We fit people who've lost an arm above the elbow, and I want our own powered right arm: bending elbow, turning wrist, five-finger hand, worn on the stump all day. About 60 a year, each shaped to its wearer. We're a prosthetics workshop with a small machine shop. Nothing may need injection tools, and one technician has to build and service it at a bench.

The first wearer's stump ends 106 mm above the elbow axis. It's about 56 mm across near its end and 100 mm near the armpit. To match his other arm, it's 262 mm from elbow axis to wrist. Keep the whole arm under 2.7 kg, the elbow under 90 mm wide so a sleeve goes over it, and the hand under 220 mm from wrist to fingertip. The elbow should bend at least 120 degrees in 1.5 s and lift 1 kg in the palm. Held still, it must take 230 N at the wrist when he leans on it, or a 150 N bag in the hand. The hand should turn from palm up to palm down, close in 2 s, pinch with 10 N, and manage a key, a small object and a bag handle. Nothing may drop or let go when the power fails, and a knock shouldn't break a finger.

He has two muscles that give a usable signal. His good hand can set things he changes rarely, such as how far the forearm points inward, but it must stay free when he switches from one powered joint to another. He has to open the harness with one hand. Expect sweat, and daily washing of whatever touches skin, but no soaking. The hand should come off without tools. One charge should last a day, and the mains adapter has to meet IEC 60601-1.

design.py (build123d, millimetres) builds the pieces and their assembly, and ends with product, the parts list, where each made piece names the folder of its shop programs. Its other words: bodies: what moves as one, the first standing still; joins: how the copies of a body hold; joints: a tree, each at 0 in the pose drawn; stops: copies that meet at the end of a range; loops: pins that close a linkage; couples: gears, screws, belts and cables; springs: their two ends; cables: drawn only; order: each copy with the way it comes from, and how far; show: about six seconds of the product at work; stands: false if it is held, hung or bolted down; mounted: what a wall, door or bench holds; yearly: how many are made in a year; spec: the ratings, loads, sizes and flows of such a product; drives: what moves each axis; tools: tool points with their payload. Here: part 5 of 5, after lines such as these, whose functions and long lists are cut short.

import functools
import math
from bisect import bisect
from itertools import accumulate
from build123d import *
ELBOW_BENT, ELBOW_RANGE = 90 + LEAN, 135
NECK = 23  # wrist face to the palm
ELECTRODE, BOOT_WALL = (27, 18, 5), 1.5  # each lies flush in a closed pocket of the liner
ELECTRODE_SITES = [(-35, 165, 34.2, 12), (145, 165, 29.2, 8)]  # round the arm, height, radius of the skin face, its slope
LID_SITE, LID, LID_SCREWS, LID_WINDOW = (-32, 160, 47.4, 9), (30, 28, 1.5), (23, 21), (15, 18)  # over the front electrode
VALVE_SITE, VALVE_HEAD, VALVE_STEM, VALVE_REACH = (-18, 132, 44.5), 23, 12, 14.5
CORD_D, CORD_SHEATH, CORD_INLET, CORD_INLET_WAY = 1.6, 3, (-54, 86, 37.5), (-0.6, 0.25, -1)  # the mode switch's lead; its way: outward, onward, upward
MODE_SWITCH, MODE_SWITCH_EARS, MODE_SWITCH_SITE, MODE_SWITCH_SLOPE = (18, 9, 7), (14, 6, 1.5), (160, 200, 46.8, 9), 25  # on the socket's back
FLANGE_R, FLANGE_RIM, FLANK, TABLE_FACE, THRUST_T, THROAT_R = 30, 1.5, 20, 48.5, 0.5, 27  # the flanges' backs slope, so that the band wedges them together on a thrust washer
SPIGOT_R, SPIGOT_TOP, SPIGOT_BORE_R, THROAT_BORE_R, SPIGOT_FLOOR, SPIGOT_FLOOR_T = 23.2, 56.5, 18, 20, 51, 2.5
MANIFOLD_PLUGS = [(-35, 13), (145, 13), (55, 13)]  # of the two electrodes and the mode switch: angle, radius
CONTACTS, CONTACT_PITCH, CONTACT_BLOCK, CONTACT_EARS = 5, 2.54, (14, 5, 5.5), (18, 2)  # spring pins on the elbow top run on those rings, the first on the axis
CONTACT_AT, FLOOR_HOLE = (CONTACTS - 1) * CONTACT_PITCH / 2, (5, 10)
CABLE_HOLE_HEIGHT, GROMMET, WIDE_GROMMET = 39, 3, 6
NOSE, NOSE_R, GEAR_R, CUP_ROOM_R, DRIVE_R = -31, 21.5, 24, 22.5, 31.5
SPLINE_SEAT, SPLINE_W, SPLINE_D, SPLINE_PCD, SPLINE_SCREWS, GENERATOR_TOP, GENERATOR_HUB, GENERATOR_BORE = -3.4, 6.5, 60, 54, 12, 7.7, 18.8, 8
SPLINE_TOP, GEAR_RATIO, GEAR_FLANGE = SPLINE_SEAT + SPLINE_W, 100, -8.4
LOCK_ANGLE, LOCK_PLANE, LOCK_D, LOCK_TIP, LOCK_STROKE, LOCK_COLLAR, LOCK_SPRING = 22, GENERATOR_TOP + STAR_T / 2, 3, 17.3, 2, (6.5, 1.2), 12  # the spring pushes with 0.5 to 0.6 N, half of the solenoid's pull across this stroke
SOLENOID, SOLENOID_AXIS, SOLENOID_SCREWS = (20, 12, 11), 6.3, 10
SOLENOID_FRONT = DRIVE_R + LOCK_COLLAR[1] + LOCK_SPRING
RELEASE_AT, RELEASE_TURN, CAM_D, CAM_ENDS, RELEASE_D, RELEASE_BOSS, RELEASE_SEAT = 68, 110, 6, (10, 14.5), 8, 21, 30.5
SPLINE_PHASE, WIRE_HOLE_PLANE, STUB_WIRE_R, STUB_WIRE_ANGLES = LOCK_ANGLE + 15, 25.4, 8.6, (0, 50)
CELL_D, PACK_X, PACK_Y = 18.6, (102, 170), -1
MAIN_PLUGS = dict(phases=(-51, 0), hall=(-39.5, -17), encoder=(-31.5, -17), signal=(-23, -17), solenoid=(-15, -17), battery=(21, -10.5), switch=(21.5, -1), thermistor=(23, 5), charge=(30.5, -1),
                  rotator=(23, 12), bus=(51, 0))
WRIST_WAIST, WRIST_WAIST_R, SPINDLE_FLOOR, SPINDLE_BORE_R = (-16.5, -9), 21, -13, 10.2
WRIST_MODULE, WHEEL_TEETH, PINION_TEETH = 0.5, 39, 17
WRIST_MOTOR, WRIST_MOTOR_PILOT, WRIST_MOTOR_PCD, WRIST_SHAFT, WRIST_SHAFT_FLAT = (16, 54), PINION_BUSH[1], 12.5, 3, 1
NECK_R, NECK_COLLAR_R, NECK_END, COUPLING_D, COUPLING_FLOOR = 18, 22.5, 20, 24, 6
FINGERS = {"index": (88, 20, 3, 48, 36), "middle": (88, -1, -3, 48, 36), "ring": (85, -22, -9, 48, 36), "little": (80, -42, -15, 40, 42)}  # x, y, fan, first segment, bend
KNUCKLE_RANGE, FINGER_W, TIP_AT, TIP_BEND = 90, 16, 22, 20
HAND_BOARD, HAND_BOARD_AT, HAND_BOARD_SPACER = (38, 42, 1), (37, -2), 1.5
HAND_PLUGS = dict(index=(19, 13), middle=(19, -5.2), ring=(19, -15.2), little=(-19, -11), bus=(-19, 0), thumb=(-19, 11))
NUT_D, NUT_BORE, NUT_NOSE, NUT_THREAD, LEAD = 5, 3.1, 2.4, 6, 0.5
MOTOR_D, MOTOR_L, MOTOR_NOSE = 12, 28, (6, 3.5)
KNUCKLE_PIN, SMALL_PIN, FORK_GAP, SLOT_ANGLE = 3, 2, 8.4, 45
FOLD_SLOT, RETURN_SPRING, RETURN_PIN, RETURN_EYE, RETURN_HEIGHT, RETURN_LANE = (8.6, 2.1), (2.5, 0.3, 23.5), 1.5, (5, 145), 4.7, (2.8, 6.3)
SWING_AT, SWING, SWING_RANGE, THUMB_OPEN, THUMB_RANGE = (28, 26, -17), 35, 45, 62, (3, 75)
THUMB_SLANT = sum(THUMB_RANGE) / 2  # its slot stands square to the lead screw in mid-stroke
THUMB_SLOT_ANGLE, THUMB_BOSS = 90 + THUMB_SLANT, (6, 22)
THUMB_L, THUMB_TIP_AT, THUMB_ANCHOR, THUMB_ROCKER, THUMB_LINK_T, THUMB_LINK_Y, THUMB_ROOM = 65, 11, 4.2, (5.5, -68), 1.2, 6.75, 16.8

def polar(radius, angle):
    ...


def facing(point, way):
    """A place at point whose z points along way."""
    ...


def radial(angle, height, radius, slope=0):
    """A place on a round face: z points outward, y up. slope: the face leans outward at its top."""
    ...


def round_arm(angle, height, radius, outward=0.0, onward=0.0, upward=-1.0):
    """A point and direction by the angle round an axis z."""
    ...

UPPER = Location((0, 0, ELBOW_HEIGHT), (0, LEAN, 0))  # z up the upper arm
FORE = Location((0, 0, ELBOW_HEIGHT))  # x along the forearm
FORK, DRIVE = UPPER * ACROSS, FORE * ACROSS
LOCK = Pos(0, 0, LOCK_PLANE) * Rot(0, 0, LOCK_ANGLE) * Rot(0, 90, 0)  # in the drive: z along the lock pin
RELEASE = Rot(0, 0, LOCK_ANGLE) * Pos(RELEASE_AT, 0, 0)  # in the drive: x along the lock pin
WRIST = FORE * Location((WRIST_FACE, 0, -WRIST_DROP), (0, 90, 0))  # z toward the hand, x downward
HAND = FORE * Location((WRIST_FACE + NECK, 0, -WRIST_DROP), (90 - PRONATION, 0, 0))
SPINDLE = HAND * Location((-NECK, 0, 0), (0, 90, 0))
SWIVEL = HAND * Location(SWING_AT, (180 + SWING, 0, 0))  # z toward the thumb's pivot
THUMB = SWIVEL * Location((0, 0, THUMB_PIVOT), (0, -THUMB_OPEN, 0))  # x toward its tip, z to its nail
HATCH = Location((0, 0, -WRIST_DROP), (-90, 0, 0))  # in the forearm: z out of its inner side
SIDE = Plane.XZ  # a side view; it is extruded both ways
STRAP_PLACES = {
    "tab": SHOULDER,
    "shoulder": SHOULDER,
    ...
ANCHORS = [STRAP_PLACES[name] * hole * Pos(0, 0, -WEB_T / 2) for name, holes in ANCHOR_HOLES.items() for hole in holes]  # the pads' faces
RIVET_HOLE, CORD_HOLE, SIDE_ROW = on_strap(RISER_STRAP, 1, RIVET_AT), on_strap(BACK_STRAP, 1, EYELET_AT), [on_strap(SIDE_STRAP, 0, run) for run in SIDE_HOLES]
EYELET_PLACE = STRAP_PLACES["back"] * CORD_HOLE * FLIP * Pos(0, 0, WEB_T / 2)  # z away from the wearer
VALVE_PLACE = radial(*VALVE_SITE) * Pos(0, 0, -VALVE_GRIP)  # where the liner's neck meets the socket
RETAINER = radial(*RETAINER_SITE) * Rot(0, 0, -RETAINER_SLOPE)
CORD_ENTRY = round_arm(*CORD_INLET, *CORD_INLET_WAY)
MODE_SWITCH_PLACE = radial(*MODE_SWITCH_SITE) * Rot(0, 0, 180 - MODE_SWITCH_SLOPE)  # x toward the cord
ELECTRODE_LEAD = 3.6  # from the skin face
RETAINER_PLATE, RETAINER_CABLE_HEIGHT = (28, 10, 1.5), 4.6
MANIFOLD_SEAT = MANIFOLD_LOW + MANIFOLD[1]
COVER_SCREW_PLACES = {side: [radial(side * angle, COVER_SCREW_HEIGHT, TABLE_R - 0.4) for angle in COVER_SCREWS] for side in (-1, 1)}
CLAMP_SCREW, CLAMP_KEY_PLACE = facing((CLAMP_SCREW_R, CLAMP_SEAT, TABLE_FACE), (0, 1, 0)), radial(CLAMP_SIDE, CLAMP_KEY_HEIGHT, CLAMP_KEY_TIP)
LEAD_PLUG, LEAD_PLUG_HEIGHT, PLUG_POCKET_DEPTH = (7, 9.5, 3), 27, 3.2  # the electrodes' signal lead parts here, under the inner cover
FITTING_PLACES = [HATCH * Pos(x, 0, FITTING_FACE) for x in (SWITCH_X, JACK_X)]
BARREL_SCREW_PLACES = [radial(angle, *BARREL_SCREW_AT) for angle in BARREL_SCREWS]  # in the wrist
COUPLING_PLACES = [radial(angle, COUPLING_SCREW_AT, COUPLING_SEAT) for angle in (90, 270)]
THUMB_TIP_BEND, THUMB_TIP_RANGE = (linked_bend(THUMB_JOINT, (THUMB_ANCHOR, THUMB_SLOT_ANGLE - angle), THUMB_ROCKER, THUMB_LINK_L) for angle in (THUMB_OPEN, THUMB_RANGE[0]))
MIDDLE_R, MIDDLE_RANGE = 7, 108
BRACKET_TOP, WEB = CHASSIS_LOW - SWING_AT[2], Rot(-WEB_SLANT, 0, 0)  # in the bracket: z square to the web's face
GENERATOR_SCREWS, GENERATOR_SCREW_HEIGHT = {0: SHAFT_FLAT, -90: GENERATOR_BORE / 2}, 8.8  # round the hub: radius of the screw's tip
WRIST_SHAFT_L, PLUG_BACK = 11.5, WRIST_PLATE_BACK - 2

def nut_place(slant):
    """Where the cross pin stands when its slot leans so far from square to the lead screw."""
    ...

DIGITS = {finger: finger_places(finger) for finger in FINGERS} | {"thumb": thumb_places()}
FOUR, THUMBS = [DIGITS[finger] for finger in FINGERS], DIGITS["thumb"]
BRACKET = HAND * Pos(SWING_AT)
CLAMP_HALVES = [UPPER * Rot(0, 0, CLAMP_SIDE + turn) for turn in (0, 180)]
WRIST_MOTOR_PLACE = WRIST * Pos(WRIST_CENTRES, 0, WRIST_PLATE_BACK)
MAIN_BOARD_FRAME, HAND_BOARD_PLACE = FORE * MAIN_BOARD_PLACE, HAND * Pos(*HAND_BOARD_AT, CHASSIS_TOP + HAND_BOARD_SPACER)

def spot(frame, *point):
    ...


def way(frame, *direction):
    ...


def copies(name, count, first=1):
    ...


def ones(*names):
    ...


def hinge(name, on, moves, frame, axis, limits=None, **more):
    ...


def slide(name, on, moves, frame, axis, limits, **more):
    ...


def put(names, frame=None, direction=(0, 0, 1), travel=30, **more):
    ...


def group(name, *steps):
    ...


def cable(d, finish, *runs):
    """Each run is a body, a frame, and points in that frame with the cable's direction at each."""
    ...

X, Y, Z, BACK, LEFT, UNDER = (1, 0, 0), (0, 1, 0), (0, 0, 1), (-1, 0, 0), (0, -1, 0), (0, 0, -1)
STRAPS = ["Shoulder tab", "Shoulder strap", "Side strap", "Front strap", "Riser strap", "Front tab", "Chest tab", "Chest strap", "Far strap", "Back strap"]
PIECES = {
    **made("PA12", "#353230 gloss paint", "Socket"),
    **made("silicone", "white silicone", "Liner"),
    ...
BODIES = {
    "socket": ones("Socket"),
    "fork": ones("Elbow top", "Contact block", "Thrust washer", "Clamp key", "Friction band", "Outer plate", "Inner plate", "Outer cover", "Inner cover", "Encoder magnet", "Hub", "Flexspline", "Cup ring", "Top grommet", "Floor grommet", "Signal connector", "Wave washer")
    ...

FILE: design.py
# Machine screws, the two slip nuts and the swing pin are set with medium threadlocker. "glue" is retaining compound on bearing rings, motor parts, the pinion and the release nut, and epoxy or rubber cement elsewhere.
# Gears, lead screws, pivots, O-rings, the friction band and the manifold's plugs and rings are greased; the swing washers run dry.
JOINS = [[f"{a}-1", f"{b}-1", how] for a, b, how in (
    ("Lamination ring", "Socket", "glue"), ("Liner", "Liner anchor", "overmould"), ("Valve seat", "Liner", "press"),
    ("Side strap", "Shoulder strap", "sew"), ("Riser strap", "Shoulder strap", "sew"), ("Riser strap", "Front strap", "sew"),
    ("Chest tab", "Front tab", "sew"), ("Far strap", "Chest strap", "sew"), ("Back strap", "Chest strap", "sew"), ("Armpit pad", "Chest strap", "sew"),
    # The clasp opens the harness with one hand. The shoulder, chest and front straps are laced through their buckles, and their free ends tighten it; each tab is stitched shut round its bar
    ("Clasp socket", "Chest tab", "sew"), ("Keeper", "Front strap", "press"),
    ("Clamp key", "Elbow top", "press"), ("Encoder magnet", "Inner plate", "glue"),
    ("Stator stack", "Motor housing", "glue"), ("Elbow encoder", "Motor housing", "glue"), ("Motor rotor", "Rotor shaft", "glue"), ("Plunger pin", "Solenoid plunger", "press"), ("Lock pin", "Plunger pin", "linked"),
    ("Release nut", "Solenoid plunger", "glue"),  # set on the bench, so that the cam draws the pin clear of the star
    ("Plug grommet", "Wrist plate", "snap"), ("Coaxial plug", "Plug grommet", "snap"), ("Pinion bush", "Wrist plate", "press"), ("Wrist pinion", "Wrist motor shaft", "glue"),
    ("Coaxial socket", "Hand spigot", "glue"), ("Key pin", "Hand spigot", "press"), ("Back panel", "Back cover", "glue"), ("Palm pad", "Palm cover", "glue"),
    ("Thumb anchor pin", "Thumb swivel", "press"), ("Thumb pivot pin", "Thumb frame", "press"), ("Thumb cross pin", "Thumb nut", "press"),
    ("Thumb tip pin", "Thumb sleeve", "press"), ("Thumb rocker pin", "Thumb tip", "press"), ("Thumb grip", "Thumb tip", "glue"))]
JOINS += [[name, f"{seat}-1", how] for names, seat, how in (
    (copies("Electrode", 2), "Liner", "press"), (copies("Anchor insert", 5), "Socket", "press"),
    (copies("Hub dowel", 3), "Hub", "press"), (copies("Plate dowel", 2), "Outer plate", "press"), (ones("Top grommet", "Floor grommet"), "Elbow top", "glue"), (copies("Stub grommet", 2) + ones("Motor grommet"), "Motor housing", "glue"),
    (["Main bearing outer ring-1"], "Gear housing", "press"), (["Main bearing inner ring-1"], "Hub", "glue"), (["Main bearing inner ring-2"], "Motor housing", "press"), (["Main bearing outer ring-2"], "Inner plate", "glue"),
    (copies("Rotor bearing inner ring", 2), "Rotor shaft", "press"), (["Rotor bearing outer ring-2"], "Motor housing", "glue"),
    (copies("Wrist bearing outer ring", 2), "Wrist housing", "press"), (copies("Wrist bearing inner ring", 2), "Wrist spindle", "glue"),
    (copies("Battery tie", 2), "Battery", "tie"), (copies("Battery tie", 2), "Hatch", "tie")) for name in names]


def nut_travel(square, bend, limits):
    return [round(nut_place(square - end) - nut_place(square - bend), 3) for end in limits[::-1]]


UNLOCKED, ELBOW_ENDS = {"lock": LOCK_STROKE}, (-ELBOW_BENT, ELBOW_RANGE - ELBOW_BENT)
JOINTS = [
    hinge("turntable", "socket", "fork", UPPER * Pos(0, 0, TABLE_FACE), Z, holds_by=ones("Friction band", "Lamination ring")),
    hinge("elbow", "fork", "forearm", DRIVE, UNDER, ELBOW_ENDS, after=UNLOCKED),
    hinge("elbow rotor", "forearm", "rotor", DRIVE, UNDER),
    slide("lock", "forearm", "lock", DRIVE * LOCK * Pos(0, 0, DRIVE_R), Z, (0, LOCK_STROKE)),
    hinge("lock slip", "rotor", "star", DRIVE * Pos(0, 0, LOCK_PLANE), UNDER, after=UNLOCKED, holds_by=ones("Slip spring", "Star wheel")),
    hinge("release", "forearm", "release", DRIVE * RELEASE * Pos(0, 0, RELEASE_SEAT), Z, (0, RELEASE_TURN), after=UNLOCKED, holds_by=ones("Release O-ring", "Forearm shell")),  # its cam draws the lock as it turns
    hinge("wrist", "forearm", "wheel", WRIST, Z),
    hinge("wrist slip", "wheel", "hand", WRIST * Pos(0, 0, SPINDLE_FLOOR), Z, holds_by=["Slip washer-2", "Wrist pressure plate-1"]),
    hinge("wrist pinion", "forearm", "pinion", WRIST_MOTOR_PLACE, Z),
    hinge("thumb swing", "hand", "swivel", BRACKET, X, (-SWING_RANGE, SWING_RANGE), holds_by=["Swing washer-2", "Thumb swivel-1"]),
    hinge("thumb", "swivel", "thumb", THUMB, Y, [THUMB_OPEN - end for end in THUMB_RANGE[::-1]]),
    hinge("thumb tip", "thumb", "thumb tip", THUMBS["second"], Y, (-THUMB_TIP_BEND - 1, THUMB_TIP_RANGE + 1 - THUMB_TIP_BEND)),
    hinge("thumb link", "swivel", "thumb link", THUMBS["anchor"], Y),
    slide("thumb nut", "thumb", "thumb nut", THUMBS["pin"], X, nut_travel(THUMB_SLANT, THUMB_OPEN, THUMB_RANGE)),
    hinge("thumb screw", "thumb", "thumb screw", THUMBS["motor"], Z),
]
LOOPS = [{"between": ["thumb link", "thumb tip"], "at": spot(THUMBS["rocker"], 0, THUMB_LINK_Y + THUMB_LINK_T / 2, 0), "axis": way(THUMB, *Y)},
         {"between": ["swivel", "thumb nut"], "type": "slot", "at": spot(THUMBS["pin"], 0, 0, 0), "axis": way(THUMB, *Y), "along": way(SWIVEL * SIDE.location, *polar(1, THUMB_SLOT_ANGLE), 0)}]
COUPLES = [{"follows": "elbow rotor", "drive": "elbow", "ratio": GEAR_RATIO, "between": ones("Wave generator", "Flexspline"), "unit": True},
           {"follows": "wrist pinion", "drive": "wrist", "ratio": -WHEEL_TEETH / PINION_TEETH, "between": ones("Wrist pinion", "Wrist wheel")},
           {"follows": "thumb screw", "drive": "thumb nut", "ratio": -360 / LEAD, "between": ones("Thumb lead screw", "Thumb nut")}]
DRIVES = [{"joint": "elbow", "by": ones("Stator stack", "Motor rotor"), "rated": 7, "peak": 19, "speed": 130, "brake": True},  # the brake is a pin that falls into a slipping star wheel every 0.6 degrees of the elbow
          {"joint": "lock", "by": ones("Solenoid", "Solenoid plunger"), "rated": 0.8, "peak": 1.2, "speed": 100},  # the elbow's motor first takes the load off the pin
          {"joint": "wrist", "by": ones("Wrist motor", "Wrist motor shaft"), "rated": 0.8, "peak": 1.6, "speed": 140, "brake": True},  # the gear motor's no-back clutch
          {"joint": "thumb", "by": ["Screw drive-5", "Thumb lead screw-1"], "rated": 0.52, "peak": 1.55, "speed": 55}]
SEGMENTS, LINKS = copies("First segment", 3) + ones("Little segment"), copies("Finger link", 3) + ones("Little link")
FINGER_STEPS = []
SPRINGS = [{"copy": "Lock spring-1", "from": ["lock", spot(DRIVE * LOCK, 0, 0, SOLENOID_FRONT - LOCK_SPRING)], "to": ["forearm", spot(DRIVE * LOCK, 0, 0, SOLENOID_FRONT)]}]
for k, (finger, at, segment, bar) in enumerate(zip(FINGERS, FOUR, SEGMENTS, LINKS), 1):
    bend, bent = FINGERS[finger][4], (at["first"].inverse() * at["second"]).orientation.Y
    cheeks = copies("Cheek plate", 2, 2 * k - 1)
    BODIES |= {finger: [segment, f"Middle pin-{k}", f"Return anchor pin-{k}", f"Return spring-{k}", *cheeks],
               f"{finger} tip": [f"Second segment-{k}", f"Rocker pin-{k}", f"Return pin-{k}", f"Finger grip-{k}"], f"{finger} link": [bar],
               f"{finger} nut": [f"Finger nut-{k}", f"Cross pin-{k}"], f"{finger} screw": [f"Lead screw-{k}"]}
    JOINS += [[f"Knuckle pin-{k}", f"Finger frame-{k}", "press"], [f"Anchor pin-{k}", f"Finger frame-{k}", "press"], [f"Cross pin-{k}", f"Finger nut-{k}", "press"], [f"Middle pin-{k}", segment, "press"],
              [f"Return anchor pin-{k}", segment, "press"], [f"Return pin-{k}", f"Second segment-{k}", "press"],
              [f"Rocker pin-{k}", f"Second segment-{k}", "press"], [f"Finger grip-{k}", f"Second segment-{k}", "glue"], *([cheek, segment, "glue"] for cheek in cheeks)]
    JOINTS += [hinge(finger, "hand", finger, at["frame"], Y, (-bend, KNUCKLE_RANGE - bend)),
               hinge(f"{finger} middle", finger, f"{finger} tip", at["second"], Y, (-bent - 0.5, MIDDLE_RANGE - bent)),
               hinge(f"{finger} link", "hand", f"{finger} link", at["anchor"], Y),
               slide(f"{finger} nut", "hand", f"{finger} nut", at["pin"], X, nut_travel(SLOT_ANGLE, bend, (0, KNUCKLE_RANGE))),
               hinge(f"{finger} screw", "hand", f"{finger} screw", at["motor"], Z)]
    LOOPS += [{"between": [f"{finger} link", f"{finger} tip"], "at": spot(at["rocker"], 0, 0, 0), "axis": way(at["frame"], *Y)},
              {"between": [finger, f"{finger} nut"], "type": "slot", "at": spot(at["pin"], 0, 0, 0), "axis": way(at["frame"], *Y), "along": way(at["first"], 1, 0, -1)}]
    COUPLES += [{"follows": f"{finger} screw", "drive": f"{finger} nut", "ratio": -360 / LEAD, "between": [f"Lead screw-{k}", f"Finger nut-{k}"]}]
    DRIVES += [{"joint": finger, "by": [f"Screw drive-{k}", f"Lead screw-{k}"], "rated": 0.52, "peak": 1.55, "speed": 50}]
    SPRINGS += [{"copy": f"Return spring-{k}", "from": [finger, spot(at["spring"], 0, 0, 0)], "to": [f"{finger} tip", spot(at["spring"], 0, 0, RETURN_SPRING[2])]}]
    FINGER_STEPS += [
        group(f"{finger} tip", put(f"Second segment-{k}"), put(f"Finger grip-{k}", at["grip"], X, 16), put(bar, at["link"], BACK, 12), put([f"Rocker pin-{k}", f"Return pin-{k}"], at["frame"], LEFT, 14)),
        group(f"{finger} segment", put(segment), put(cheeks, at["first"], BACK, 32), put(f"Return spring-{k}", at["first"], X, 34), put(f"Return anchor pin-{k}", at["frame"], LEFT, 18)),
        group(finger, put(f"Finger frame-{k}"), put([f"Screw drive-{k}", f"Lead screw-{k}"], at["frame"], BACK, 26), put(f"Finger nut-{k}", at["frame"], X, 30), put(f"@{finger} segment", at["first"], X, 22),
              put([f"Knuckle pin-{k}", f"Cross pin-{k}"], at["frame"], LEFT, 18), put(f"@{finger} tip", at["link"], X, 62), put([f"Middle pin-{k}", f"Anchor pin-{k}"], at["frame"], LEFT, 18))]

BEARINGS = {name: [f"{name[:-2]} bearing {ring} ring-{name[-1]}" for ring in ("inner", "outer")] for kind in ("Main", "Rotor", "Wrist") for name in copies(kind, 2)}
ORDER = [
    put("Socket-1"),
    put("Lamination ring-1", UPPER, UNDER, 24),
    group("liner", put("Liner anchor-1"), put("Liner-1", in_place="poured"), put("Valve seat-1", UPPER * VALVE_PLACE, UNDER, 12), *(put(name, UPPER * radial(*site), UNDER, 10) for name, site in zip(copies("Electrode", 2), ELECTRODE_SITES))),
    put("@liner", UPPER, Z, 230), put("Liner washer-1", UPPER, UNDER, 50), put("Liner screw-1", UPPER, UNDER, 60),
    put("Valve-1", UPPER * radial(*VALVE_SITE), Z, 20), put("Electrode lid-1", UPPER * radial(*LID_SITE), Z, 10), put(copies("Lid screw", 4), UPPER * radial(*LID_SITE), Z, 12),
    put("Cord retainer-1", UPPER * RETAINER, Z, 10), put(copies("Retainer screw", 2), UPPER * RETAINER, Z, 14),
    put("Mode switch-1", UPPER * MODE_SWITCH_PLACE, Z, 10), put(copies("Mode switch screw", 2), UPPER * MODE_SWITCH_PLACE, Z, 14),
    # The three leads hang out of the ring, and are plugged into the manifold before it goes in
    put("Manifold-1", UPPER, UNDER, 20), put(copies("Manifold screw", 3), UPPER, UNDER, 20),
    *(put(name, anchor, Z, 10) for name, anchor in zip(copies("Anchor insert", 5), ANCHORS)),
    *(put(name, in_place="threaded") for name in ones(*STRAPS)),  # the limp harness is sewn flat and laid on as one
    put("Armpit pad-1", STRAP_PLACES["chest"], BACK, 15),
    *(put(name, along=f"{on}-1") for name, on in (("Keeper-1", "Front strap"), ("Ladder lock-1", "Front strap"), ("Ladder lock-2", "Shoulder strap"), ("Clasp socket-1", "Chest tab"), ("Clasp plug-1", "Chest strap"))),
    put(ones("Eyelet", "Eyelet washer"), EYELET_PLACE, Z, 5),
    put("Rivet post-1", STRAP_PLACES["riser"] * RIVET_HOLE, UNDER, 5), put("Rivet cap-1", STRAP_PLACES["riser"] * RIVET_HOLE, Z, 5),
    *(put(name, anchor, Z, 10) for kind in ("Anchor washer", "Anchor screw") for name, anchor in zip(copies(kind, 5), ANCHORS)),
    group("elbow top", put("Elbow top-1"), put("Floor grommet-1", UPPER, Z, 10), put("Top grommet-1", UPPER, Y, 12), put("Contact block-1", UPPER, Z, 10), put(copies("Contact screw", 2), UPPER, Z, 12),
          put("Clamp key-1", UPPER * CLAMP_KEY_PLACE, Z, 12), put("Thrust washer-1", UPPER, Z, 14), *(put(name, UPPER, Z, 10) for name in copies("O-ring", 2))),
    put("@elbow top", UPPER, UNDER, 20), put("Friction band-1", in_place="opened"), *(put(name, place, Y, 40) for name, place in zip(copies("Clamp band", 2), CLAMP_HALVES)),
    *(put(name, place, Y, 24) for kind in ("Clamp spring", "Clamp screw") for name, place in zip(copies(kind, 2), CLAMP_HALVES)),

    group("rotor", put("Rotor shaft-1"), put("Slip spring-1", DRIVE, UNDER, 36), put("Star wheel-1", DRIVE, UNDER, 36), put("Wave generator-1", DRIVE, UNDER, 34), put("Slip nut-1", DRIVE, UNDER, 22),
          *(put(name, DRIVE * radial(angle, 0, 0), Z, 18) for name, angle in zip(copies("Generator screw", 2), GENERATOR_SCREWS)), put("Motor rotor-1", DRIVE, Z, 20),
          put(BEARINGS["Rotor-1"], DRIVE, UNDER, 8), put(BEARINGS["Rotor-2"], DRIVE, Z, 8)),
    # Leads are laid through the open motor with loose contacts, which are then pushed into their plugs
    group("motor", put("Motor housing-1"), put(copies("Stub grommet", 2), DRIVE, Z, 8), put("Motor grommet-1", DRIVE * LOCK, Z, 6), put(ones("Stator stack", "Stator windings", "Hall board"), DRIVE, UNDER, 30),
          put("Elbow encoder-1", DRIVE, Z, 8), put(BEARINGS["Main-2"], DRIVE, Z, 8)),
    group("hub", put("Hub-1"), put("Wave washer-1", DRIVE, Z, 8), put(copies("Hub dowel", 3), DRIVE, UNDER, 16), put("Flexspline-1", DRIVE, Z, 10), put("Cup ring-1", DRIVE, Z, 28), put(copies("Cup screw", 6), DRIVE, Z, 36)),
    group("lock", put("Solenoid plunger-1"), put("Lock pin-1", DRIVE * LOCK, UNDER, 8), put("Plunger pin-1", DRIVE * LOCK, Y, 8), put("Lock spring-1", DRIVE * LOCK, Z, 42), put("Solenoid-1", DRIVE * LOCK, Z, 30),
          put("Release nut-1", DRIVE * LOCK, Z, 6)),
    group("release", put("Release knob-1"), put("Release O-ring-1", in_place="opened")),
    group("wrist plate", put("Wrist plate-1"), put("Pinion bush-1", WRIST, Z, 10), put("Plug grommet-1", WRIST, Z, 10), put(ones("Wrist motor", "Wrist motor shaft"), WRIST, UNDER, 14), put(copies("Wrist motor screw", 2), WRIST, Z, 14),
          put("Wrist pinion-1", WRIST, Z, 12), put("Coaxial plug-1", WRIST, Z, 14)),
    group("rotator", put("Wrist housing-1"), put(BEARINGS["Wrist-1"], WRIST, Z, 10), put(BEARINGS["Wrist-2"], WRIST, UNDER, 24), put("Wrist spindle-1", WRIST, Z, 28), put("Shim ring-1", WRIST, UNDER, 16),
          put("Circlip-1", WRIST, UNDER, 16), put("Slip washer-1", WRIST, UNDER, 14), put("Wrist wheel-1", WRIST, UNDER, 28),
          *(put(name, WRIST, Z, 36) for name in ("Slip washer-2", *ones("Wrist pressure plate", "Wrist slip spring", "Wrist slip nut"))), put("@wrist plate", WRIST, UNDER, 52), put(copies("Wrist plate screw", 3), WRIST, UNDER, 10)),
    group("hatch", put("Hatch-1"), put(ones("Switch", "Charge socket"), HATCH, Z, 18), put(copies("Panel nut", 2), HATCH, UNDER, 14), put("Battery-1", HATCH, UNDER, 20), put(copies("Battery tie", 2), in_place="tied")),
    group("inner plate", put("Inner plate-1"), put("Encoder magnet-1", DRIVE, UNDER, 10)),
    group("forearm", put("Gear housing-1"), put(BEARINGS["Main-1"], DRIVE, UNDER, 8), put("@hub", DRIVE, Z, 34), put("Circular spline-1", DRIVE, Z, 10), put("@rotor", DRIVE, Z, 30), put("@motor", DRIVE, Z, 32),
          put("Outer strut-1", DRIVE, UNDER, 26), put(copies("Spline screw", SPLINE_SCREWS), DRIVE, UNDER, 24), put("@lock", DRIVE * LOCK, Z, 17),
          put("Cross block-1", DRIVE, Y, 18), put(copies("Block screw", 3), DRIVE, UNDER, 14), put("Inner strut-1", DRIVE, Z, 24), put(copies("Strut screw", 4) + copies("Block screw", 2, 4) + copies("Solenoid screw", 2), DRIVE, Z, 20),
          put("Outer ball shell-1", DRIVE, UNDER, 34), put("Inner ball shell-1", DRIVE, Z, 38), put("Ball shell screw-1", DRIVE, UNDER, 18), put("Ball shell screw-2", DRIVE, Z, 18),
          put("Forearm shell-1", FORE, X, 110), put(copies("Floor screw", 3), FORE, UNDER, 28), put("@release", DRIVE, Z, 28), put("Release screw-1", FORE, UNDER, 16),
          put("Main board-1", HATCH, Z, 60), put(copies("Main board screw", 4), HATCH, Z, 60),
          put("@rotator", WRIST, Z, 90), *(put(name, WRIST * place, Z, 8) for name, place in zip(copies("Barrel screw", 3), BARREL_SCREW_PLACES)),
          put("@hatch", HATCH, Z, 50), put(copies("Hatch screw", 2), HATCH, Z, 12),
          put("Outer plate-1", DRIVE, UNDER, 10), put(copies("Hub screw", 3), DRIVE, UNDER, 14), put("@inner plate", DRIVE, Z, 10)),
    put("@forearm", UPPER, UNDER, 20), put(copies("Plate dowel", 2) + ones("Plate screw"), DRIVE, UNDER, 16), put(copies("Plate screw", 2, 2), DRIVE, Z, 16), put("Signal connector-1", DRIVE, Z, 8),
    put("Outer cover-1", DRIVE, UNDER, 45), put("Inner cover-1", DRIVE, Z, 45),
    *(put(name, UPPER * place, Z, 12) for name, place in zip(copies("Cover screw", 4), COVER_SCREW_PLACES[-1] + COVER_SCREW_PLACES[1])),

    *FINGER_STEPS,
    group("thumb drive", put("Thumb frame-1"), put(["Screw drive-5", "Thumb lead screw-1"], THUMB, X, 20), put("Thumb nut-1", THUMB, BACK, 24)),
    group("thumb tip", put("Thumb tip-1"), put("Thumb grip-1", THUMBS["grip"], X, 16), put("Thumb rocker pin-1", THUMB, LEFT, 18), put("Thumb link-1", THUMB, Y, 6)),
    group("thumb", put("Thumb swivel-1"), put("@thumb drive", SWIVEL, Z, 30), put(ones("Thumb pivot pin", "Thumb cross pin"), THUMB, LEFT, 15),
          put("Thumb sleeve-1", THUMB, X, 80), put("Thumb screw-1", THUMB, UNDER, 12), put("@thumb tip", THUMB, X, 72), put("Thumb tip pin-1", THUMB, LEFT, 24), put("Thumb anchor pin-1", THUMB, Y, 12),
          put("Thumb bracket-1", SWIVEL, UNDER, 30), *(put(name, BRACKET * WEB, LEFT, 18) for name in (*copies("Swing washer", 2), *ones("Swing pressure plate", "Swing spring"))), put("Swing pin-1", BRACKET, X, 32)),
    group("back", put("Back cover-1"), put("Back panel-1", HAND, Z, 8)),
    group("palm", put("Palm cover-1"), put("Palm pad-1", HAND, UNDER, 8)),
    group("spigot", put("Hand spigot-1"), put("Coaxial socket-1", SPINDLE, UNDER, 16), put("Key pin-1", SPINDLE, UNDER, 16), put("Spigot O-ring-1", SPINDLE, UNDER, 14)),
    group("hand", put("Chassis-1"), put("@spigot", HAND, BACK, 16), put(copies("Chassis screw", 2), HAND, Z, 14),
          *(step for k, finger in enumerate(FINGERS) for step in (put(f"@{finger}", HAND, UNDER, 30), put(copies("Frame screw", 2, 2 * k + 1), HAND, Z, 12))),
          put(copies("Board spacer", 3), HAND, Z, 6), put("Hand board-1", HAND, Z, 8), put(copies("Hand board screw", 3), HAND, Z, 10),
          put("@palm", HAND, UNDER, 30), put("@thumb", HAND, UNDER, 40), put(copies("Bracket screw", 2), HAND, Z, 12), put("@back", HAND, Z, 24), put(copies("Palm screw", 4), HAND, UNDER, 40)),
    put("@hand", WRIST, Z, 16), *(put(name, SPINDLE * place, Z, 12) for name, place in zip(copies("Coupling screw", 2), COUPLING_PLACES)),
]


def to_edge_plug(plug):
    """Along the main board's upper edge and down into a plug."""
    x, y = MAIN_PLUGS[plug]
    return "forearm", MAIN_BOARD_FRAME, (-55, y - 5, 3.2, 1, 0, -0.1), (x - 5, y - 5, 3.2, *X), (x, y, 3.2, *Y)


def to_upright_plug(plug, height=6):
    return "forearm", MAIN_BOARD_FRAME, (*MAIN_PLUGS[plug], height, *UNDER)


def service_loop(height):
    """Slack that lets the hatch lie beside the arm while its leads are plugged in."""
    return "forearm", FORE, (188, 9, height, *X), (207, 8, height, *X), (213, 2, height, *LEFT), (207, -3.5, height, *BACK), (188, -3, height, *BACK)


def out_of_elbow(sideways, along):
    """Through the motor housing's side hole and the ball shell, and across the forearm over the struts."""
    hole = DRIVE * Rot(0, 0, LOCK_ANGLE) * Pos(0, sideways, WIRE_HOLE_PLANE + along)
    return ("forearm", hole, (20.5, 0, 0, *X), (32, -1.6, -1, 1, -0.25, -0.1)), ("forearm", FORE * Pos(0, along, -sideways), (52, 23, -11, 1, -0.2, 0.2), (76, 3, -5, 0.8, -1, 0.1))


def to_finger_plug(finger):
    """From the drive's rear end through the chassis to the hand board."""
    (x, y), motor = HAND_PLUGS[finger], DIGITS[finger]["motor"]
    if x < 0:
        return ("hand", motor, (0, 0, -MOTOR_L, *UNDER)), ("hand", HAND, (15.2, -17, 0, 0, 1, 0.6), (14.6, y + HAND_BOARD_AT[1], 7.5, *Z)), ("hand", HAND_BOARD_PLACE, (x, y, 2.4, *X))
    return (("hand", motor, (0, 0, -MOTOR_L, *UNDER), (-3.8, 0, -MOTOR_L - 3.8, *BACK), (-7.5, 0, -MOTOR_L, *Z)),
            ("hand", HAND_BOARD_PLACE, (4, y, -0.75, *X), (x + 1, y, -0.95, *X), (x + 3.5, y, 1.5, *Z), (x, y, 3.3, -1, 0, -0.3)))


# Supply: one rail of 10.8 V from the 3 Ah pack, through a 10 A fuse and the main board's MOSFET switch, which the hatch's switch works and which cuts every drive.
#   The controller measures the elbow's current and lowers it while wrist and hand run, so that the pack gives 10 A at most.
#   5 V, 30 mA for the electrodes and Hall sensors, and 3.3 V, 70 mA on each board for controller, CAN and encoders, come from linear regulators.
# Charging: an 18 V, 1 A medical adapter (IEC 60601-1, 2 x MOPP) feeds the main board's charger, which gives 1 A up to 12.55 V, ends by its timer and heeds the pack's thermistor.
#   While the adapter is plugged in, the MOSFET switch is held off: drives and electrodes are dead.
# Main board: elbow motor, 2.7 A rated and 7.5 A peak, three half bridges, phase cable of six AWG 24 cores on two contacts a phase; its Hall sensors, Hall cable; elbow encoder, encoder cable;
#   lock solenoid, a 6 V coil that gets the rail's 0.9 A for 0.1 s to pull and is then pulsed at 0.25 A, 1 A fuse, low-side switch, solenoid cable (the lock falls in without current);
#   wrist motor and encoder, 0.8 A rated and 1.5 A peak, bridge, rotator cable on two contacts a pole;
#   electrodes, two analog inputs with clamp, pull-down and filter, so that an open contact reads as rest, and the mode switch, by their leads, the manifold's rings, the contact block
#   and the screened signal cable, which parts at the inner side plate. No two plugs of this board are alike.
# Hand board, fed with 10.8 V, 3 A through a 3.5 A fuse, AWG 24 cores and the coaxial plug, and with CAN: five screw drives with encoders, 0.6 A peak each, a bridge and a flat cable each.
CABLES = [
    *(cable(1.4, "grey plastic", ("socket", UPPER * radial(*site), (0, -ELECTRODE[0] / 2, ELECTRODE_LEAD, *LEFT), (0, -17, ELECTRODE_LEAD, *LEFT), (0, -28, 7.5, 0, -1, 0.3)),
            ("socket", UPPER, round_arm(site[0], 118, 32, -0.25), round_arm(site[0] + 20, low + 6, 30, -0.1, 1),  # a turn and a half of slack: the lead is threaded before the liner goes in, and the manifold can hang out
             *(round_arm(site[0] + turn, low - turn / 30, 29, 0, 1, -0.07) for turn in range(90, 451, 90)), round_arm(plug[0] - 40, low - 19, 19, -0.7, 1, -0.2), round_arm(plug[0], MANIFOLD_SEAT + 6.5, plug[1])))
      for site, low, plug in zip(ELECTRODE_SITES, (96, 92), MANIFOLD_PLUGS[1::-1])),
    cable(1.2, "orange plastic", ("fork", UPPER, (FLOOR_HOLE[0], CONTACT_BLOCK[1] / 2, SPIGOT_FLOOR + 4, *Y), (*FLOOR_HOLE, SPIGOT_FLOOR - 1, *UNDER), (2, 19, CABLE_HOLE_HEIGHT, -0.3, 1, 0), (0, 29.8, CABLE_HOLE_HEIGHT, *Y),
                                  (0, 33.3, 35.5, *UNDER), (0, 33.8, LEAD_PLUG_HEIGHT + LEAD_PLUG[1] / 2, *UNDER))),
    cable(1.2, "orange plastic", ("fork", UPPER, (0, 34.2, LEAD_PLUG_HEIGHT - LEAD_PLUG[1] / 2, *UNDER), (0, 36.7, 16.5, *UNDER)),
          ("fork", FORK, round_arm(-125, 36.7, 13.5, 0, -1, 0), round_arm(-180, 36.7, 14.5, 0, -1, 0), round_arm(-235, 36.7, 13, -0.3, -1, 0)),  # a loose coil under the cap, for the elbow's range
          ("forearm", DRIVE, round_arm(80, 35.6, 8.4, 0, -1, -0.3), round_arm(50, 30.2, STUB_WIRE_R), round_arm(42, 26.9, 12.6, 1, -0.6, 0)), *out_of_elbow(1.2, 1.2), to_edge_plug("signal")),
    cable(0.8, "grey plastic", ("forearm", DRIVE, round_arm(-50, 32.6, 3, 1, 0.3, 0), round_arm(0, 29.8, STUB_WIRE_R), round_arm(8, 27, 12.4, 1, 0.6, 0)), *out_of_elbow(0, 1.7), to_edge_plug("encoder")),
    cable(0.8, "white plastic", ("forearm", DRIVE, round_arm(-5, 26.3, 15.5, 0, 1, 0)), *out_of_elbow(-1.3, 1.1), to_edge_plug("hall")),
    cable(3.4, "red plastic", ("forearm", DRIVE, round_arm(LOCK_ANGLE, 24.6, 18.3, 1, 0, 0)), *out_of_elbow(0, -0.8), ("forearm", MAIN_BOARD_FRAME, (-64, -6, 4.5, 1, 0.6, -0.5), (*MAIN_PLUGS["phases"], 3, *X))),
    cable(1.4, "blue plastic", ("forearm", DRIVE * LOCK, (2.5, -SOLENOID[1] / 2, SOLENOID_FRONT + 17, *LEFT)), ("forearm", FORE, (66, 0, -11, 1, -0.5, 0.3)), to_edge_plug("solenoid")),
    *(cable(1.8, colour, ("forearm", FORE, (PACK_X[1], 9 - 1.2 * side, -8 - 1.2 * side, 1, 0, 0.3)), service_loop(-2 - 1.1 * side), ("forearm", MAIN_BOARD_FRAME * Pos(-2.5 * side, 0, 0), (*MAIN_PLUGS["battery"], 11, *UNDER)))
      for colour, side in (("red plastic", 1), ("black plastic", -1))),
    cable(1, "white plastic", ("forearm", FORE, (PACK_X[1], 6, -10, *X)), service_loop(-7), to_upright_plug("thermistor")),
    cable(1.2, "black plastic", ("forearm", FORE * FITTING_PLACES[0], (0, 0, -13, *UNDER)), service_loop(-12), to_upright_plug("switch")),
    cable(1.6, "black plastic", ("forearm", FORE * FITTING_PLACES[1], (0, 0, -13, *UNDER)),
          ("forearm", FORE, *((x, y, -19.5, *along) for x, y, along in ((191, 10, BACK), (181, 10, BACK), (176, 6, LEFT), (181, 2, X), (203, 2, X), (208, -2, LEFT), (203, -6, BACK), (191, -6, BACK)))), to_upright_plug("charge")),
    cable(1.2, "grey plastic", ("forearm", WRIST_MOTOR_PLACE, (0, WRIST_MOTOR[0] / 2, 3 - WRIST_MOTOR[1], *Y)), ("forearm", FORE, (176, 11, -35, 0, -0.2, -1), (180, 0, -40.3, 0.4, -1, 0), (184, -9, -34, 0, -0.2, 1)), to_upright_plug("rotator")),
    cable(3, "black plastic", ("forearm", MAIN_BOARD_FRAME, (*MAIN_PLUGS["bus"], 3, *X)), ("forearm", WRIST, (0, 0, PLUG_BACK, *Z))),
    *(cable(1.2, colour, ("hand", HAND * Pos(0, y, 0), (NECK_END - NECK, 0, 0, *X), (10.5, 0, 0, *X), (14.6, -1, 4.5, *Z), (14.6, -2, 8, *Z)), ("hand", HAND_BOARD_PLACE * Pos(0, y, 0), (*HAND_PLUGS["bus"], 2.4, *X)))
      for colour, y in (("red plastic", -1.5), ("grey plastic", 0), ("black plastic", 1.5))),
    *(cable(0.8, "grey plastic", *to_finger_plug(finger)) for finger in FINGERS),
    cable(0.8, "grey plastic", ("thumb", THUMB, (54.5, -1.5, 6, *X), (57.4, -4.5, 5, *LEFT), (54, -7.5, 4, *BACK), (14, -7.5, 4, *BACK)), ("swivel", SWIVEL, (0, -7.6, 8, *UNDER), (0, -7.7, -0.5, *UNDER), (0, -5.4, -5.6, 0, 1, -1)),
          ("hand", HAND, (26, 20, -11, -0.5, -0.8, 0.3), (15.5, 11, 0, 0, -0.4, 1), (14.6, HAND_PLUGS["thumb"][1] + HAND_BOARD_AT[1], 7.5, *Z)), ("hand", HAND_BOARD_PLACE, (*HAND_PLUGS["thumb"], 2.4, *X))),
    # An elastic cord runs from the mode switch to the back strap, and is knotted there with so much slack that only a full shrug forward pulls it: that passes the electrodes from hand to wrist to elbow
    cable(2, "black fabric", ("socket", UPPER * MODE_SWITCH_PLACE, (MODE_SWITCH[0] / 2, 0, MODE_SWITCH[2] / 2, *X)),
          ("socket", EYELET_PLACE, (30, 12, 12, -1, -0.4, -0.1), (0, 0, 0, *UNDER), (0, 7, -5, *Y), (0, 16, 0, *Z), (6, 7, 6, 1, -1, 0))),
    # The switch's lead lies in a nylon sleeve as far as the retainer, and has a loop of slack over the manifold. It is drawn as two lengths
    cable(CORD_SHEATH, "#d9d2c0 plastic", ("socket", UPPER * MODE_SWITCH_PLACE, (-MODE_SWITCH[0] / 2, 0, MODE_SWITCH[2] / 2, *BACK)), ("socket", UPPER, (-48, -12, 186, 0.3, -1, -0.4), (-42, -26, 174, 0.4, -0.6, -1), (-31, -37, 152, 1, -0.5, -1)),
          ("socket", UPPER * RETAINER, (0, 0, RETAINER_CABLE_HEIGHT, *X), (22, 0, RETAINER_CABLE_HEIGHT - 1, *X))),

    cable(CORD_D, "#d9d2c0 plastic", ("socket", UPPER * RETAINER, (22, 0, RETAINER_CABLE_HEIGHT - 1, *X)), ("socket", UPPER, round_arm(-58, 104, 43.5)), ("socket", UPPER * facing(CORD_ENTRY[:3], CORD_ENTRY[3:]), (0, 0, -7, *Z), (0, 0, 7, *Z)),
          ("socket", UPPER, round_arm(-20, 77, 23, -0.4, 1, 0), *(round_arm(turn, 80 + turn / 60, 19, 0, 1, 0.03) for turn in (70, 160, 250)), round_arm(350, 80, 17, -0.2, 1, -0.5), round_arm(MANIFOLD_PLUGS[2][0], MANIFOLD_SEAT + 6.5, MANIFOLD_PLUGS[2][1]))),
]

OPEN, PINCH = ({finger: angle - row[4] for finger, row in FINGERS.items()} for angle in (4, 48))
product = {
    "name": "Powered prosthetic right arm",
    "yearly": 60,
    "pieces": PIECES,
    "bodies": BODIES,
    "joins": JOINS,
    "joints": JOINTS,
    "loops": LOOPS,
    "couples": COUPLES,
    "stops": [{"joint": joint, "at": end, "between": ones(*pair)} for joint, ends, pair in (
        ("elbow", ELBOW_ENDS, ("Gear housing", "Outer plate")), ("lock", [0], ("Lock pin", "Motor housing")), ("lock", [LOCK_STROKE], ("Solenoid plunger", "Solenoid")), ("release", (0, RELEASE_TURN), ("Release knob", "Forearm shell")),
        ("thumb swing", (-SWING_RANGE, SWING_RANGE), ("Thumb swivel", "Thumb bracket"))) for end in ends],
    "springs": SPRINGS,
    "drives": DRIVES,
    "tools": [{"on": "Palm pad-1", "at": spot(HAND, 75, -5, -40), "payload_kg": 1}],  # what the motors lift; an estimate
    "cables": CABLES,
    "order": ORDER,
    "show": [{"move": {"lock": LOCK_STROKE}, "seconds": 0.2},
             {"move": {"elbow": -70, "wrist": 60, "turntable": -25, "thumb": -11, "thumb swing": -SWING_RANGE, **OPEN}, "seconds": 1.5},
             {"move": {"thumb": 22, **PINCH}, "seconds": 1.4},
             {"move": {"elbow": 30, "wrist": -70, "turntable": -12}, "seconds": 1.6},
             {"move": {"thumb": 0}, "seconds": 0.6},
             {"move": {"elbow": 0, "wrist": 0, "turntable": 0, "thumb swing": 0, **{finger: 0 for finger in FINGERS}}, "seconds": 1},
             {"move": {"lock": 0}, "seconds": 0.2}],
    "stands": False,
    "mounted": ["Socket-1"],  # it hangs on the wearer by suction and harness
    "spec": {"grams": 2400, "volts": 10.8,
             "loads": [{"on": "Wrist housing-1", "newtons": 230, "way": list(UNDER)},
                       {"on": "Chassis-1", "newtons": 150, "way": list(UNDER)}]},
}
